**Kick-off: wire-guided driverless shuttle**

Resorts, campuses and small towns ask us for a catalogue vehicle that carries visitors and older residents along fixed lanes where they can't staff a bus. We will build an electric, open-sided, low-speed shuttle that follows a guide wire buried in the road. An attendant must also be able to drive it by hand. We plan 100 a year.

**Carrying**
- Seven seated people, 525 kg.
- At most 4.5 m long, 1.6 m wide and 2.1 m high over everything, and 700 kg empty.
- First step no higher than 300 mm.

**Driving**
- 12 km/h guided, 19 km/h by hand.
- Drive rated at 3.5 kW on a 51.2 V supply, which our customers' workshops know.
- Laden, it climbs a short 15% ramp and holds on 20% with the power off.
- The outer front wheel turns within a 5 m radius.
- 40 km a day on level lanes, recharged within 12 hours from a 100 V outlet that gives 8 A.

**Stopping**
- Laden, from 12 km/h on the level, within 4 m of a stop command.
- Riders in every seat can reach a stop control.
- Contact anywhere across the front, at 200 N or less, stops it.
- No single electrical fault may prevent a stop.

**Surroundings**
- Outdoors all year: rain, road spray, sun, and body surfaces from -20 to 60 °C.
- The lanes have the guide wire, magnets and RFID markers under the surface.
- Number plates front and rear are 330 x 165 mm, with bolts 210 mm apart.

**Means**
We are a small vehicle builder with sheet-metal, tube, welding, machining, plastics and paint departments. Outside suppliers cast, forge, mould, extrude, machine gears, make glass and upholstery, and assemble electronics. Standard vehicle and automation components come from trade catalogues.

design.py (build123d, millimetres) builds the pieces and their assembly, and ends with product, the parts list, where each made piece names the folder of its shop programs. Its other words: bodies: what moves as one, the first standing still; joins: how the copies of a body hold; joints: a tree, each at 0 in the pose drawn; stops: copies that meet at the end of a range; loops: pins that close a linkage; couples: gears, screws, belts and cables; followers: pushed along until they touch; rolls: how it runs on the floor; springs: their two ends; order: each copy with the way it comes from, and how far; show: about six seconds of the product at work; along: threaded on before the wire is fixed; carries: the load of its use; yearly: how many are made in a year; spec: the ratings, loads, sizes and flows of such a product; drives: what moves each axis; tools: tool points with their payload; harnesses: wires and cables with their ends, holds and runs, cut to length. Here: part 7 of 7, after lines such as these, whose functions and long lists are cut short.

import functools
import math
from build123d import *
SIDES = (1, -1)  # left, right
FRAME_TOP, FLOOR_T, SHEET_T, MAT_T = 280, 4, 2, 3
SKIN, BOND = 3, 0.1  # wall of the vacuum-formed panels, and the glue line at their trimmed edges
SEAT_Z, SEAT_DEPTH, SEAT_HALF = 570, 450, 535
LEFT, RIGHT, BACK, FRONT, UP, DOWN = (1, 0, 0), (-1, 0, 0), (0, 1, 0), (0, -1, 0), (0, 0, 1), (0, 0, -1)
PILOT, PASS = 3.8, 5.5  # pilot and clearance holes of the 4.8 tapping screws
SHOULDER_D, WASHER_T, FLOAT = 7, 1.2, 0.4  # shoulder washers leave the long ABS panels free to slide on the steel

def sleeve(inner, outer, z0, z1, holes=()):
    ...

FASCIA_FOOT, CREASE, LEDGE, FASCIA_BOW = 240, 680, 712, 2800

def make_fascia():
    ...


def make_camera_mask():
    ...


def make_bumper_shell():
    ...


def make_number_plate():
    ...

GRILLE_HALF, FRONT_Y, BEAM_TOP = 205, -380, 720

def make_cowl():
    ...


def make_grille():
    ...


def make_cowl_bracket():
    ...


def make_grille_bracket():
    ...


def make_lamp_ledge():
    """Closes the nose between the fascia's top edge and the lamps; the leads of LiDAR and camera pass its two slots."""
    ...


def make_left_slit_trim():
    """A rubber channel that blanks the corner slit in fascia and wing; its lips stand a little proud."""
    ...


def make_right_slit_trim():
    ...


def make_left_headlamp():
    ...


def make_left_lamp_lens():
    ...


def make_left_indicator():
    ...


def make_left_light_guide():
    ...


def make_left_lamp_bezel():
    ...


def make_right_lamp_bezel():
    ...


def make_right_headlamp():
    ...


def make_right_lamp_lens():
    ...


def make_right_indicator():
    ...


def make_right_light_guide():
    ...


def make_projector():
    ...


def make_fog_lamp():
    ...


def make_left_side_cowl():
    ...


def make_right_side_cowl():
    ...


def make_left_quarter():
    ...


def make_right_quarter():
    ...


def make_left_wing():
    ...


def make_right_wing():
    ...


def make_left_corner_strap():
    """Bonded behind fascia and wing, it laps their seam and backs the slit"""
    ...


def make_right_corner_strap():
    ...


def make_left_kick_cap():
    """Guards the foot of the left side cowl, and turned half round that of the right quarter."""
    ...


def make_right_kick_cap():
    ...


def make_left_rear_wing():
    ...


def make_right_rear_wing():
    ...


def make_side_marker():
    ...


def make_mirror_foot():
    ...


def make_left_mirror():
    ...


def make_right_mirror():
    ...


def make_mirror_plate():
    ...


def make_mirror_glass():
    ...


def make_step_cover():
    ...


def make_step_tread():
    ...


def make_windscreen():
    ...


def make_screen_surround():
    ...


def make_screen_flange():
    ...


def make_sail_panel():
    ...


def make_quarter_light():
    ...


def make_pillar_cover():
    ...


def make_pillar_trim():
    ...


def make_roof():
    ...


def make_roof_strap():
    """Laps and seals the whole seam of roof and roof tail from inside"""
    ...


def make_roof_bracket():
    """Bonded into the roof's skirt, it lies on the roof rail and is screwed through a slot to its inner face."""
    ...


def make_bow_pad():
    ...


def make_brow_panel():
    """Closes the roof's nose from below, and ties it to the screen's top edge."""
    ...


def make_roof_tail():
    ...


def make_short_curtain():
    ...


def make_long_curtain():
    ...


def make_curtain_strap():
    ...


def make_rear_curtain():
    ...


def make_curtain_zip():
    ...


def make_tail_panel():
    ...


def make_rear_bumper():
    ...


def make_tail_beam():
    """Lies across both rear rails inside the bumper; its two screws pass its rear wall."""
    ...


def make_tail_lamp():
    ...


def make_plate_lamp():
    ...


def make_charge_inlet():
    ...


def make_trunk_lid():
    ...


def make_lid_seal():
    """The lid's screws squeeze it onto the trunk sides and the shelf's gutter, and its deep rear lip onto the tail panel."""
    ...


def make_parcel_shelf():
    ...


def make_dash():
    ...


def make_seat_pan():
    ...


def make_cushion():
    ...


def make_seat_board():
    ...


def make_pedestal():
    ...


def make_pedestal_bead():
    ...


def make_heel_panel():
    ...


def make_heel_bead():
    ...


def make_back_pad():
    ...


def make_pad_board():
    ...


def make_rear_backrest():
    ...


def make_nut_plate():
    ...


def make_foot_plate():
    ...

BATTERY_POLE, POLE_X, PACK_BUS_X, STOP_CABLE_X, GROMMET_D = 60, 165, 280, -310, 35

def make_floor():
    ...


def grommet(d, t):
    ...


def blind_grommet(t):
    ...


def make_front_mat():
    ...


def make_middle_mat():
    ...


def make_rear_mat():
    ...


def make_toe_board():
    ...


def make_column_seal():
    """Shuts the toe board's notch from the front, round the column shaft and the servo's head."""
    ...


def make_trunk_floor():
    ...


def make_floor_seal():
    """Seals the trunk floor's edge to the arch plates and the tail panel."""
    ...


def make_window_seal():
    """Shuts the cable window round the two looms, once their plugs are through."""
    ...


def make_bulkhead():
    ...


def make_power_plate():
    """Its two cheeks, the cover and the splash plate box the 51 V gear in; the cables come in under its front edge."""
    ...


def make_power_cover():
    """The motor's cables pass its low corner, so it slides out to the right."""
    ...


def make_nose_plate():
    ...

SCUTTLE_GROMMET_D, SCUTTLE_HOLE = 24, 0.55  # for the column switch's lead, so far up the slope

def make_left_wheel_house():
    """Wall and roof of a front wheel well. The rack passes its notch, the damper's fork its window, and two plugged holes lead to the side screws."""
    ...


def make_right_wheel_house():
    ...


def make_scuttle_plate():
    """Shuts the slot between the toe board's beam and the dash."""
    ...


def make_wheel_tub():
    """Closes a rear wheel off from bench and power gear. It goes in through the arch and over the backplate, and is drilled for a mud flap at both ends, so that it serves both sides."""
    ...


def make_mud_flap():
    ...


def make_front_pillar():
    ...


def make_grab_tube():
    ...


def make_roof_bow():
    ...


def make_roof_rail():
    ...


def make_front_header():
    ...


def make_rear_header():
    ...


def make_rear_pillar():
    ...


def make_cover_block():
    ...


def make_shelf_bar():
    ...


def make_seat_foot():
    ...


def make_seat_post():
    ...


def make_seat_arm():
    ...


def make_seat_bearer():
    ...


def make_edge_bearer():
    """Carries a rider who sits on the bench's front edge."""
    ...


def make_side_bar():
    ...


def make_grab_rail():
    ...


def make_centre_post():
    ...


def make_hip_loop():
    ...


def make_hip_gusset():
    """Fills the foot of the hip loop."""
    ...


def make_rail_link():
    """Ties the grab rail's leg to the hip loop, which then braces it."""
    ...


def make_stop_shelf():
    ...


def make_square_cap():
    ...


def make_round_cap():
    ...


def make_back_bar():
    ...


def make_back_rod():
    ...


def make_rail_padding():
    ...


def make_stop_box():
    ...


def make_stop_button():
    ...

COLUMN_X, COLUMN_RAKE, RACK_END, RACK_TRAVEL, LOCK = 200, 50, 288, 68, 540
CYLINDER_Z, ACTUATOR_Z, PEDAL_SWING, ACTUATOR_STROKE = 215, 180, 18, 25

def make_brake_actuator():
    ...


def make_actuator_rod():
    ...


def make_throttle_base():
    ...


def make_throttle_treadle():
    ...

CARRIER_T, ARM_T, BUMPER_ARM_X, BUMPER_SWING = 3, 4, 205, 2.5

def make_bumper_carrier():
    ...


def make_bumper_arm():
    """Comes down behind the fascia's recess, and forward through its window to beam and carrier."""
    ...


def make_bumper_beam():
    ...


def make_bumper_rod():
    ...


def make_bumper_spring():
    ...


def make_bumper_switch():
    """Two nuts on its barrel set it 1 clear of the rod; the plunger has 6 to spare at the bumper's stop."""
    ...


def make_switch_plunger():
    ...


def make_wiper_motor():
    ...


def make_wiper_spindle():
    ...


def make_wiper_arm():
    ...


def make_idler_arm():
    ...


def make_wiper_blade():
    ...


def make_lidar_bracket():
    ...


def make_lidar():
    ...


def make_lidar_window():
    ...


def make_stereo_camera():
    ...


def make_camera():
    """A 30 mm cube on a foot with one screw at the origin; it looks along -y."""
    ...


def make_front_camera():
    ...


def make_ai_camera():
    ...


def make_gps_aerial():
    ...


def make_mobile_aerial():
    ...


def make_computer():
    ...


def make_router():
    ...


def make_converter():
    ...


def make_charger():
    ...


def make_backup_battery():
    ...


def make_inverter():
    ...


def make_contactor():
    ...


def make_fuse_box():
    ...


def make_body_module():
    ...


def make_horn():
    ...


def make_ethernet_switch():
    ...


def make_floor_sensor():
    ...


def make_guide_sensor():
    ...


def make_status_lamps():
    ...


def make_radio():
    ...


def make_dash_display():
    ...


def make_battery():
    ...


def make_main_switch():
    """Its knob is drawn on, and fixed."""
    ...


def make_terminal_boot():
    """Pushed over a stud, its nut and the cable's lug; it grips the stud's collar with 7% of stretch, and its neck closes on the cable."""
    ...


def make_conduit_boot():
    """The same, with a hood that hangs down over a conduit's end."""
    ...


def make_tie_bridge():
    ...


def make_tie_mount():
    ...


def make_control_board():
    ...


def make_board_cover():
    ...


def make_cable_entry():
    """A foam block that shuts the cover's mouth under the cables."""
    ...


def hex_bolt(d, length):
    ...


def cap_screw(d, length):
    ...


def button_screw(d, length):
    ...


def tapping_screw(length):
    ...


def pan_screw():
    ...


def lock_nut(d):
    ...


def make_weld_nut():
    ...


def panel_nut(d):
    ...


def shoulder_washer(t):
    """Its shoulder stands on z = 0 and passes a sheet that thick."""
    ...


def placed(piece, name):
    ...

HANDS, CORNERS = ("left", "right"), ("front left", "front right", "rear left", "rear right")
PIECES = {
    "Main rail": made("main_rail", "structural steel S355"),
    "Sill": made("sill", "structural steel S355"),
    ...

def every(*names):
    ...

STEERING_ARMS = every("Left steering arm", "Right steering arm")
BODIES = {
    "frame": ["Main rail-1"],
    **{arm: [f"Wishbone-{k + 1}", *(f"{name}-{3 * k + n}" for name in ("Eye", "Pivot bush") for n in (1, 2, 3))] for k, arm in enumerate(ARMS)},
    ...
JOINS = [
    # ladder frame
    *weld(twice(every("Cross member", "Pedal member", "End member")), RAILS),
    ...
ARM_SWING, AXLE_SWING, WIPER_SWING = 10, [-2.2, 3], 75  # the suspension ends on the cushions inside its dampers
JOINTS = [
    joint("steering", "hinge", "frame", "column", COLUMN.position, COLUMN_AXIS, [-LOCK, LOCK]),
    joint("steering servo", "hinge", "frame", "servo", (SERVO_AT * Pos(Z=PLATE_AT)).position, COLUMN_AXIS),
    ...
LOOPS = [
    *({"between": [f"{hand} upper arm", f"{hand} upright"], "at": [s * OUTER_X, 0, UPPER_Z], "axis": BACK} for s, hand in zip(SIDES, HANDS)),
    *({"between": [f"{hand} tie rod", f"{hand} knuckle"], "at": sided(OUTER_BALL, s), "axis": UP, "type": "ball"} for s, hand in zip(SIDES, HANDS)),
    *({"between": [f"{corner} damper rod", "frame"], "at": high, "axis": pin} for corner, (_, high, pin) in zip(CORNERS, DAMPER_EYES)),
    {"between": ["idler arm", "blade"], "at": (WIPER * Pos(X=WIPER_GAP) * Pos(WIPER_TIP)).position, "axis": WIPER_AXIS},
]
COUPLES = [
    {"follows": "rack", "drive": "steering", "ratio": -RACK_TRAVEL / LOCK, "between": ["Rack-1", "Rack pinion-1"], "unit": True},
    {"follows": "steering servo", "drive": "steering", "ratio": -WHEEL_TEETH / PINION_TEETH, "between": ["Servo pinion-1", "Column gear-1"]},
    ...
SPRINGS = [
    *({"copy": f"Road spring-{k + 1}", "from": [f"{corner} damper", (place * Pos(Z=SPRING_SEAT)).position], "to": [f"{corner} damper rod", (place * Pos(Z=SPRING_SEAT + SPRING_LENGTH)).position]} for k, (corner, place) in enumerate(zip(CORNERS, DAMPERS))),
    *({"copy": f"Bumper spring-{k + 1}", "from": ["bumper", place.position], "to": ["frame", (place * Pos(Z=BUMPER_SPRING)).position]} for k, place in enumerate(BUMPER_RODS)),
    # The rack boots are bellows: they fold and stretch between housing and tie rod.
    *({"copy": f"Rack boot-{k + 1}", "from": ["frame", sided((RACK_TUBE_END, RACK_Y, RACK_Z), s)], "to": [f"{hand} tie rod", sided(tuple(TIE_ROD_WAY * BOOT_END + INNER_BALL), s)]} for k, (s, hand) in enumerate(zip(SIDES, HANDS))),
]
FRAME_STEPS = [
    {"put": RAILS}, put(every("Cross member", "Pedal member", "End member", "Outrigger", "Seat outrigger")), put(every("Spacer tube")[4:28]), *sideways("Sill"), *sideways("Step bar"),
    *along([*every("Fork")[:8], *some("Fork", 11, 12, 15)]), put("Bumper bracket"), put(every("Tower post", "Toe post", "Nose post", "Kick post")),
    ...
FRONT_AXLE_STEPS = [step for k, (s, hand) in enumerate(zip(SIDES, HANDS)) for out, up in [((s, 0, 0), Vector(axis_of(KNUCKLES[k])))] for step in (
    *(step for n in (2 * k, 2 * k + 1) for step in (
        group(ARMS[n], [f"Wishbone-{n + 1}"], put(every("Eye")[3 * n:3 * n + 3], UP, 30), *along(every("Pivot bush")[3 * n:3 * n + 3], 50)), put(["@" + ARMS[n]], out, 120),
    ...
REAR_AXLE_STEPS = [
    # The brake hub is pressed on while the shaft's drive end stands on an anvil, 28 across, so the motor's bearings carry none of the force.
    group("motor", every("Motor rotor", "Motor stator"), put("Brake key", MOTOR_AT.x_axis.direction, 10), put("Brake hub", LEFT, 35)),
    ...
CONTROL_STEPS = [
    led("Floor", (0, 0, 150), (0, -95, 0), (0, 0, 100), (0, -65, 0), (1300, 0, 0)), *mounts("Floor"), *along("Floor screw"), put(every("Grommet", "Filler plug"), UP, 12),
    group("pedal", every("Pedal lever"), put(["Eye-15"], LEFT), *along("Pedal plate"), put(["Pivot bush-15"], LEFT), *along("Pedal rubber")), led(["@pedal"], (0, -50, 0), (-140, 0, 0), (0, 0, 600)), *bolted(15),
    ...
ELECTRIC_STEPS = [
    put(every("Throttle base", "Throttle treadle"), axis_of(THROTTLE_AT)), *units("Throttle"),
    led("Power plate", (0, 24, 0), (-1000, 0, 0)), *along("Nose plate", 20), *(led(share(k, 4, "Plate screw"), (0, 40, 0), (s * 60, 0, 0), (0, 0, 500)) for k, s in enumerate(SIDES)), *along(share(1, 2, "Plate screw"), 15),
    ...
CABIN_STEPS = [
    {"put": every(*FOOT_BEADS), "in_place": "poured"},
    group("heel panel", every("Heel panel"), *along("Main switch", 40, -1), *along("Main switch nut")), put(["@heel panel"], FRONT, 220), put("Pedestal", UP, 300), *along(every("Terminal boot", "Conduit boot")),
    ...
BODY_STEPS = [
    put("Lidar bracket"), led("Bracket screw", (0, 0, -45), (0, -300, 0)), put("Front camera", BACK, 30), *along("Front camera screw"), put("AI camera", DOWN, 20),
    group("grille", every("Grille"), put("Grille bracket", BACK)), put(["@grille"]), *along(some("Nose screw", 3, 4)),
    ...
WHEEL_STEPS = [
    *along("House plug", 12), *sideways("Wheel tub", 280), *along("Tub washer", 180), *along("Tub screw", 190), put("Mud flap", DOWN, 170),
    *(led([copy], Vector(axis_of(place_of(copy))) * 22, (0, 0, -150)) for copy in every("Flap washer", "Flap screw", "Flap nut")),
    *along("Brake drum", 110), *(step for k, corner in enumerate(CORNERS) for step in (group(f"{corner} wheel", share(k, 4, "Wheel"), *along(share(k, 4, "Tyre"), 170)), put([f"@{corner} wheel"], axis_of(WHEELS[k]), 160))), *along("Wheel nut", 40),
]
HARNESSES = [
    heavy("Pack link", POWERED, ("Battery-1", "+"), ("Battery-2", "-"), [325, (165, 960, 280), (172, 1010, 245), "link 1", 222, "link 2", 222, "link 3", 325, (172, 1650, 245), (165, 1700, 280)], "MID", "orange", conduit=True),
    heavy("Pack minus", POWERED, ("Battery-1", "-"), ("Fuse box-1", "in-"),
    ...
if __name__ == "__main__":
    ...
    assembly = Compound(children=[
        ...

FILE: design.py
        *placed(make_brake_actuator(), "Brake actuator"),  # Brake actuator
        *placed(make_actuator_rod(), "Actuator rod"),  # Actuator rod
        *placed(hex_bolt(8, 60), "Hanger bolt"),  # Hanger bolt
        *placed(lock_nut(8), "Hanger nut"),  # Hanger nut
        *placed(make_throttle_base(), "Throttle base"),  # Throttle base
        *placed(make_throttle_treadle(), "Throttle treadle"),  # Throttle treadle
        *placed(make_floor(), "Floor"),  # Floor
        *placed(tapping_screw(13), "Floor screw"),  # Floor screw
        *placed(grommet(GROMMET_D, FLOOR_T), "Grommet"),  # Grommet
        *placed(blind_grommet(FLOOR_T), "Filler plug"),  # Filler plug
        *placed(make_front_mat(), "Front mat"),  # Front mat
        *placed(make_middle_mat(), "Middle mat"),  # Middle mat
        *placed(make_rear_mat(), "Rear mat"),  # Rear mat
        *placed(make_toe_board(), "Toe board"),  # Toe board
        *placed(make_column_seal(), "Column seal"),  # Column seal
        *placed(tapping_screw(13), "Toe screw"),  # Toe screw
        *placed(make_trunk_floor(), "Trunk floor"),  # Trunk floor
        *placed(make_floor_seal(), "Floor seal"),  # Floor seal
        *placed(make_window_seal(), "Window seal"),  # Window seal
        *placed(tapping_screw(13), "Trunk screw"),  # Trunk screw
        *placed(make_bulkhead(), "Bulkhead"),  # Bulkhead
        *placed(tapping_screw(13), "Bulkhead screw"),  # Bulkhead screw
        *placed(make_power_plate(), "Power plate"),  # Power plate
        *placed(make_nose_plate(), "Nose plate"),  # Nose plate
        *placed(tapping_screw(13), "Plate screw"),  # Plate screw
        *placed(make_power_cover(), "Power cover"),  # Power cover
        *placed(tapping_screw(13), "Power cover screw"),  # Power cover screw
        *placed(make_left_wheel_house(), "Left wheel house"),  # Left wheel house
        *placed(make_right_wheel_house(), "Right wheel house"),  # Right wheel house
        *placed(tapping_screw(13), "House screw"),  # House screw
        *placed(blind_grommet(SHEET_T), "House plug"),  # House plug
        *placed(make_scuttle_plate(), "Scuttle plate"),  # Scuttle plate
        *placed(grommet(SCUTTLE_GROMMET_D, SHEET_T), "Scuttle grommet"),  # Scuttle grommet
        *placed(tapping_screw(13), "Scuttle screw"),  # Scuttle screw
        *placed(make_wheel_tub(), "Wheel tub"),  # Wheel tub
        *placed(sleeve(5.3, 15, 0, WASHER_T), "Tub washer"),  # Tub washer
        *placed(tapping_screw(13), "Tub screw"),  # Tub screw
        *placed(make_mud_flap(), "Mud flap"),  # Mud flap
        *placed(sleeve(6.4, 18, 0, 1.6), "Flap washer"),  # Flap washer
        *placed(button_screw(6, 20), "Flap screw"),  # Flap screw
        *placed(lock_nut(6), "Flap nut"),  # Flap nut
        *placed(make_battery(), "Battery"),  # Battery
        *placed(hex_bolt(8, 65), "Battery bolt"),  # Battery bolt
        *placed(lock_nut(8), "Battery nut"),  # Battery nut
        *placed(make_inverter(), "Inverter"),  # Inverter
        *placed(make_contactor(), "Contactor"),  # Contactor
        *placed(make_fuse_box(), "Fuse box"),  # Fuse box
        *placed(make_main_switch(), "Main switch"),  # Main switch
        *placed(panel_nut(24), "Main switch nut"),  # Main switch nut
        *placed(make_terminal_boot(), "Terminal boot"),  # Terminal boot
        *placed(make_conduit_boot(), "Conduit boot"),  # Conduit boot
        *placed(make_computer(), "Computer"),  # Computer
        *placed(make_router(), "Router"),  # Router
        *placed(make_converter(), "Converter"),  # Converter
        *placed(make_charger(), "Charger"),  # Charger
        *placed(make_backup_battery(), "Backup battery"),  # Backup battery
        *placed(make_body_module(), "Body module"),  # Body module
        *placed(make_horn(), "Horn"),  # Horn
        *placed(make_ethernet_switch(), "Ethernet switch"),  # Ethernet switch
        *placed(make_floor_sensor(), "Floor sensor"),  # Floor sensor
        *placed(make_status_lamps(), "Status lamps"),  # Status lamps
        *placed(make_radio(), "Radio"),  # Radio
        *placed(make_dash_display(), "Dash display"),  # Dash display
        *placed(button_screw(5, 12), "Dash screw"),  # Dash screw
        *placed(tapping_screw(13), "Unit screw"),  # Unit screw
        *placed(make_guide_sensor(), "Guide sensor"),  # Guide sensor
        *placed(tapping_screw(22), "Guide screw"),  # Guide screw
        *placed(make_control_board(), "Control board"),  # Control board
        *placed(sleeve(3, 4.2, 0, 10), "Standoff"),  # Standoff
        *placed(pan_screw(), "Board screw"),  # Board screw
        *placed(make_board_cover(), "Board cover"),  # Board cover
        *placed(make_cable_entry(), "Cable entry"),  # Cable entry
        *placed(tapping_screw(13), "Cover screw"),  # Cover screw
        *placed(make_tie_mount(), "Tie mount"),  # Tie mount
        *placed(make_tie_bridge(), "Tie bridge"),  # Tie bridge
        *placed(make_pedestal(), "Pedestal"),  # Pedestal
        *placed(make_heel_panel(), "Heel panel"),  # Heel panel
        *placed(make_pedestal_bead(), "Pedestal bead"),  # Pedestal bead
        *placed(make_heel_bead(), "Heel bead"),  # Heel bead
        *placed(make_seat_foot(), "Seat foot"),  # Seat foot
        *placed(hex_bolt(8, 65), "Seat bolt"),  # Seat bolt
        *placed(make_foot_plate(), "Foot plate"),  # Foot plate
        *placed(hex_bolt(8, 60), "Foot bolt"),  # Foot bolt
        *placed(lock_nut(8), "Foot nut"),  # Foot nut
        *placed(make_seat_post(), "Seat post"),  # Seat post
        *placed(make_seat_arm(), "Seat arm"),  # Seat arm
        *placed(make_seat_bearer(), "Seat bearer"),  # Seat bearer
        *placed(make_edge_bearer(), "Edge bearer"),  # Edge bearer
        *placed(make_side_bar(), "Side bar"),  # Side bar
        *placed(make_hip_loop(), "Hip loop"),  # Hip loop
        *placed(make_hip_gusset(), "Hip gusset"),  # Hip gusset
        *placed(button_screw(6, 35), "Loop screw"),  # Loop screw
        *placed(lock_nut(6), "Loop nut"),  # Loop nut
        *placed(make_grab_rail(), "Grab rail"),  # Grab rail
        *placed(make_centre_post(), "Centre post"),  # Centre post
        *placed(make_back_bar(), "Back bar"),  # Back bar
        *placed(make_back_rod(), "Back rod"),  # Back rod
        *placed(make_rail_link(), "Rail link"),  # Rail link
        *placed(make_stop_shelf(), "Stop shelf"),  # Stop shelf
        *placed(make_square_cap(), "Square cap"),  # Square cap
        *placed(make_round_cap(), "Round cap"),  # Round cap
        *placed(make_rail_padding(), "Rail padding"),  # Rail padding
        *placed(make_pad_board(), "Pad board"),  # Pad board
        *placed(tapping_screw(9.5), "Pad screw"),  # Pad screw
        *placed(make_back_pad(), "Back pad"),  # Back pad
        *placed(make_rear_backrest(), "Rear backrest"),  # Rear backrest
        *placed(make_seat_pan(), "Seat pan"),  # Seat pan
        *placed(make_seat_board(), "Seat board"),  # Seat board
        *placed(sleeve(5.3, 15, 0, WASHER_T), "Pan washer"),  # Pan washer
        *placed(tapping_screw(13), "Pan screw"),  # Pan screw
        *placed(make_cushion(), "Cushion"),  # Cushion
        *placed(make_stop_box(), "Stop box"),  # Stop box
        *placed(make_stop_button(), "Stop button"),  # Stop button
        *placed(tapping_screw(13), "Stop screw"),  # Stop screw
        *placed(make_front_pillar(), "Front pillar"),  # Front pillar
        *placed(make_screen_flange(), "Screen flange"),  # Screen flange
        *placed(make_grab_tube(), "Grab tube"),  # Grab tube
        *placed(make_roof_rail(), "Roof rail"),  # Roof rail
        *placed(make_rear_pillar(), "Rear pillar"),  # Rear pillar
        *placed(make_front_header(), "Front header"),  # Front header
        *placed(make_rear_header(), "Rear header"),  # Rear header
        *placed(make_roof_bow(), "Roof bow"),  # Roof bow
        *placed(make_bow_pad(), "Bow pad"),  # Bow pad
        *placed(make_cover_block(), "Cover block"),  # Cover block
        *placed(make_shelf_bar(), "Shelf bar"),  # Shelf bar
        *placed(make_fascia(), "Fascia"),  # Fascia
        *placed(make_lamp_ledge(), "Lamp ledge"),  # Lamp ledge
        *placed(sleeve(PILOT, 15, 0, BEAM_TOP - LEDGE - SKIN), "Ledge spacer"),  # Ledge spacer
        *placed(tapping_screw(19), "Ledge screw"),  # Ledge screw
        *placed(make_left_slit_trim(), "Left slit trim"),  # Left slit trim
        *placed(make_right_slit_trim(), "Right slit trim"),  # Right slit trim
        *placed(make_left_corner_strap(), "Left corner strap"),  # Left corner strap
        *placed(make_right_corner_strap(), "Right corner strap"),  # Right corner strap
        *placed(make_cowl(), "Cowl"),  # Cowl
        *placed(make_cowl_bracket(), "Cowl bracket"),  # Cowl bracket
        *placed(make_grille(), "Grille"),  # Grille
        *placed(make_grille_bracket(), "Grille bracket"),  # Grille bracket
        *placed(tapping_screw(13), "Nose screw"),  # Nose screw
        *placed(make_left_side_cowl(), "Left side cowl"),  # Left side cowl
        *placed(make_right_side_cowl(), "Right side cowl"),  # Right side cowl
        *placed(make_left_wing(), "Left wing"),  # Left wing
        *placed(make_right_wing(), "Right wing"),  # Right wing
        *placed(make_left_quarter(), "Left quarter"),  # Left quarter
        *placed(make_right_quarter(), "Right quarter"),  # Right quarter
        *placed(make_left_rear_wing(), "Left rear wing"),  # Left rear wing
        *placed(make_right_rear_wing(), "Right rear wing"),  # Right rear wing
        *placed(make_left_kick_cap(), "Left kick cap"),  # Left kick cap
        *placed(make_right_kick_cap(), "Right kick cap"),  # Right kick cap

        *placed(make_nut_plate(), "Nut plate"),  # Nut plate
        *placed(button_screw(5, 16), "Side screw"),  # Side screw
        *placed(sleeve(6.4, 18, 0, 1.6), "Panel washer"),  # Panel washer
        *placed(button_screw(6, 12), "Panel screw"),  # Panel screw
        *placed(make_camera_mask(), "Camera mask"),  # Camera mask
        *placed(sleeve(6.4, 18, 0, 1.6), "Fascia washer"),  # Fascia washer
        *placed(button_screw(6, 16), "Fascia screw"),  # Fascia screw
        *placed(make_step_cover(), "Step cover"),  # Step cover
        *placed(shoulder_washer(SKIN), "Step washer"),  # Step washer
        *placed(tapping_screw(13), "Step screw"),  # Step screw
        *placed(make_step_tread(), "Step tread"),  # Step tread
        *placed(make_dash(), "Dash"),  # Dash
        *placed(make_windscreen(), "Windscreen"),  # Windscreen
        *placed(make_screen_surround(), "Screen surround"),  # Screen surround
        *placed(make_sail_panel(), "Sail panel"),  # Sail panel
        *placed(make_quarter_light(), "Quarter light"),  # Quarter light
        *placed(make_pillar_cover(), "Pillar cover"),  # Pillar cover
        *placed(make_pillar_trim(), "Pillar trim"),  # Pillar trim
        *placed(tapping_screw(13), "Trim screw"),  # Trim screw
        *placed(make_roof(), "Roof"),  # Roof
        *placed(make_roof_tail(), "Roof tail"),  # Roof tail
        *placed(make_roof_strap(), "Roof strap"),  # Roof strap
        *placed(make_roof_bracket(), "Roof bracket"),  # Roof bracket
        *placed(shoulder_washer(SHEET_T), "Roof washer"),  # Roof washer
        *placed(tapping_screw(13), "Roof screw"),  # Roof screw
        *placed(make_brow_panel(), "Brow panel"),  # Brow panel
        *placed(make_tail_panel(), "Tail panel"),  # Tail panel
        *placed(make_tail_beam(), "Tail beam"),  # Tail beam
        *placed(make_rear_bumper(), "Rear bumper"),  # Rear bumper
        *placed(tapping_screw(13), "Rear bumper screw"),  # Rear bumper screw
        *placed(make_trunk_lid(), "Trunk lid"),  # Trunk lid
        *placed(make_lid_seal(), "Lid seal"),  # Lid seal
        *placed(make_parcel_shelf(), "Parcel shelf"),  # Parcel shelf
        *placed(tapping_screw(13), "Shelf screw"),  # Shelf screw
        *placed(make_bumper_shell(), "Bumper shell"),  # Bumper shell
        *placed(make_bumper_carrier(), "Bumper carrier"),  # Bumper carrier
        *placed(make_bumper_arm(), "Bumper arm"),  # Bumper arm
        *placed(make_bumper_beam(), "Bumper beam"),  # Bumper beam
        *placed(tapping_screw(13), "Shell screw"),  # Shell screw
        *placed(make_bumper_rod(), "Bumper rod"),  # Bumper rod
        *placed(make_bumper_spring(), "Bumper spring"),  # Bumper spring
        *placed(sleeve(8.4, 24, 0, 2), "Rod washer"),  # Rod washer
        *placed(hex_bolt(8, 12), "Rod screw"),  # Rod screw
        *placed(make_bumper_switch(), "Bumper switch"),  # Bumper switch
        *placed(make_switch_plunger(), "Switch plunger"),  # Switch plunger
        *placed(panel_nut(16), "Switch nut"),  # Switch nut
        *placed(make_number_plate(), "Number plate"),  # Number plate
        *placed(button_screw(6, 16), "Number screw"),  # Number screw
        *placed(make_weld_nut(), "Weld nut"),  # Weld nut
        *placed(button_screw(5, 10), "Rear number screw"),  # Rear number screw
        *placed(make_left_headlamp(), "Left headlamp"),  # Left headlamp
        *placed(make_left_lamp_lens(), "Left lamp lens"),  # Left lamp lens
        *placed(make_left_indicator(), "Left indicator"),  # Left indicator
        *placed(make_left_light_guide(), "Left light guide"),  # Left light guide
        *placed(make_left_lamp_bezel(), "Left lamp bezel"),  # Left lamp bezel
        *placed(make_right_headlamp(), "Right headlamp"),  # Right headlamp
        *placed(make_right_lamp_lens(), "Right lamp lens"),  # Right lamp lens
        *placed(make_right_indicator(), "Right indicator"),  # Right indicator
        *placed(make_right_light_guide(), "Right light guide"),  # Right light guide
        *placed(make_right_lamp_bezel(), "Right lamp bezel"),  # Right lamp bezel
        *placed(make_projector(), "Left projector"),  # Left projector
        *placed(make_projector(), "Right projector"),  # Right projector
        *placed(cap_screw(5, 40), "Lamp screw"),  # Lamp screw
        *placed(make_fog_lamp(), "Fog lamp"),  # Fog lamp
        *placed(make_tail_lamp(), "Tail lamp"),  # Tail lamp
        *placed(make_fog_lamp(), "Reversing lamp"),  # Reversing lamp
        *placed(make_plate_lamp(), "Plate lamp"),  # Plate lamp
        *placed(panel_nut(24), "Lamp nut"),  # Lamp nut
        *placed(make_charge_inlet(), "Charge inlet"),  # Charge inlet
        *placed(panel_nut(24), "Inlet nut"),  # Inlet nut
        *placed(make_side_marker(), "Side marker"),  # Side marker
        *placed(make_left_mirror(), "Left mirror"),  # Left mirror
        *placed(make_right_mirror(), "Right mirror"),  # Right mirror
        *placed(make_mirror_foot(), "Mirror foot"),  # Mirror foot
        *placed(make_mirror_plate(), "Mirror plate"),  # Mirror plate
        *placed(make_mirror_glass(), "Mirror glass"),  # Mirror glass
        *placed(tapping_screw(13), "Mirror screw"),  # Mirror screw
        *placed(make_wiper_motor(), "Wiper motor"),  # Wiper motor
        *placed(make_wiper_spindle(), "Wiper spindle"),  # Wiper spindle
        *placed(panel_nut(16), "Wiper nut"),  # Wiper nut
        *placed(make_wiper_arm(), "Wiper arm"),  # Wiper arm
        *placed(make_idler_arm(), "Idler arm"),  # Idler arm
        *placed(make_wiper_blade(), "Wiper blade"),  # Wiper blade
        *placed(lock_nut(8), "Spindle nut"),  # Spindle nut
        *placed(make_short_curtain(), "Short curtain"),  # Short curtain
        *placed(make_long_curtain(), "Long curtain"),  # Long curtain
        *placed(make_curtain_strap(), "Curtain strap"),  # Curtain strap
        *placed(tapping_screw(22), "Curtain screw"),  # Curtain screw
        *placed(make_rear_curtain(), "Rear curtain"),  # Rear curtain
        *placed(make_curtain_zip(), "Curtain zip"),  # Curtain zip
        *placed(tapping_screw(22), "Rear curtain screw"),  # Rear curtain screw
        *placed(make_lidar_bracket(), "Lidar bracket"),  # Lidar bracket
        *placed(cap_screw(5, 35), "Bracket screw"),  # Bracket screw
        *placed(make_lidar(), "Lidar"),  # Lidar
        *placed(make_lidar_window(), "Lidar window"),  # Lidar window
        *placed(cap_screw(6.35, 12.7), "Lidar screw"),  # Lidar screw
        *placed(make_stereo_camera(), "Stereo camera"),  # Stereo camera
        *placed(make_front_camera(), "Front camera"),  # Front camera
        *placed(make_camera(), "Camera"),  # Camera
        *placed(make_ai_camera(), "AI camera"),  # AI camera
        *placed(button_screw(5, 8), "Front camera screw"),  # Front camera screw
        *placed(button_screw(5, 12), "Side camera screw"),  # Side camera screw
        *placed(tapping_screw(13), "Camera screw"),  # Camera screw
        *placed(make_gps_aerial(), "GPS aerial"),  # GPS aerial
        *placed(make_mobile_aerial(), "Mobile aerial"),  # Mobile aerial
    ])

product = {
    "name": "Wire-guided driverless shuttle",
    "yearly": 100,
    "pieces": PIECES,
    "bodies": BODIES,
    "joins": JOINS,
    "joints": JOINTS,
    "loops": LOOPS,
    "couples": COUPLES,
    "springs": SPRINGS,
    "followers": [
        {"joint": "brake pedal", "between": ["Pedal lever-1", "Actuator rod-1"], "toward": -1},
        {"joint": "brake piston", "between": ["Brake piston-1", "Pedal lever-1"], "toward": -1},
        *({"joint": f"{hand} bumper switch", "between": [f"Switch plunger-{k + 1}", f"Rod screw-{k + 1}"], "toward": -1} for k, hand in enumerate(HANDS)),
    ],
    "stops": [{"joint": "bumper", "at": 0, "between": ["Rod washer-1", "Bumper bracket-1"]}, {"joint": "bumper", "at": BUMPER_SWING, "between": ["Bumper rod-1", "Bumper bracket-1"]},
              *({"joint": "steering", "at": s * LOCK, "between": [arm, upright]} for s, arm, upright in zip(SIDES, STEERING_ARMS, every("Upright")))],
    "rolls": {"along": FRONT, "wheels": [[f"{corner} wheel", f"Tyre-{k + 1}"] for k, corner in enumerate(CORNERS)], "driven_by": "rear left wheel"},  # both rear wheels drive
    "drives": [
        # 17 N m rated and 45 peak x 16.25 x 0.95; 1160 degrees a second is 19 km/h; above 12 km/h the torque falls at 3.5 kW
        {"joint": "differential", "by": ["Motor stator-1", "Motor rotor-1"], "rated": 260, "peak": 690, "speed": 1160, "brake": True},
        # 1.27 N m rated and 2.5 peak x 6 x 3 x 0.9
        {"joint": "steering", "by": ["Steering servo-1", "Servo output-1"], "rated": 20, "peak": 40, "speed": 360},
        {"joint": "brake actuator", "by": ["Brake actuator-1", "Actuator rod-1"], "rated": 1500, "peak": 1500, "speed": 60},
        {"joint": "wiper", "by": ["Wiper motor-1", "Wiper spindle-1"], "rated": 6, "peak": 20, "speed": 100},
    ],
    "order": [*FRAME_STEPS, *FRONT_AXLE_STEPS, *REAR_AXLE_STEPS, *CONTROL_STEPS, *ELECTRIC_STEPS, *CABIN_STEPS, *BODY_STEPS, *WHEEL_STEPS],
    "harnesses": HARNESSES,
    "show": [
        {"move": {"differential": 200, "accelerator": 12, "wiper": -WIPER_SWING}, "seconds": 1.2},
        {"move": {"differential": 400, "steering": 400, "left suspension": 2.8, "wiper": 0}, "seconds": 1.3},  # caster and lean press the inner wheel down, and its spring gives
        {"move": {"differential": 700, "steering": -300, "left suspension": 0, "right suspension": 2, "accelerator": 0}, "seconds": 2},
        {"move": {"differential": 780, "steering": 0, "right suspension": 0, "brake actuator": ACTUATOR_STROKE}, "seconds": 1},
        {"move": {"bumper": BUMPER_SWING}, "seconds": 0.4},
        {"move": {"bumper": 0, "brake actuator": 0}, "seconds": 0.6},
    ],
    "carries": [{"on": [f"Cushion-{k + 1}"], "newtons": 736 * people} for k, people in enumerate((2, 2, 3))],
    "tools": [{"on": "Floor-1", "at": [0, 1900, SEAT_Z], "payload_kg": 525}],  # seven riders as one load
    "spec": {"size": [1450, 4050, 1840], "grams": 660000, "volts": 51.2, "watts": 3500},
}
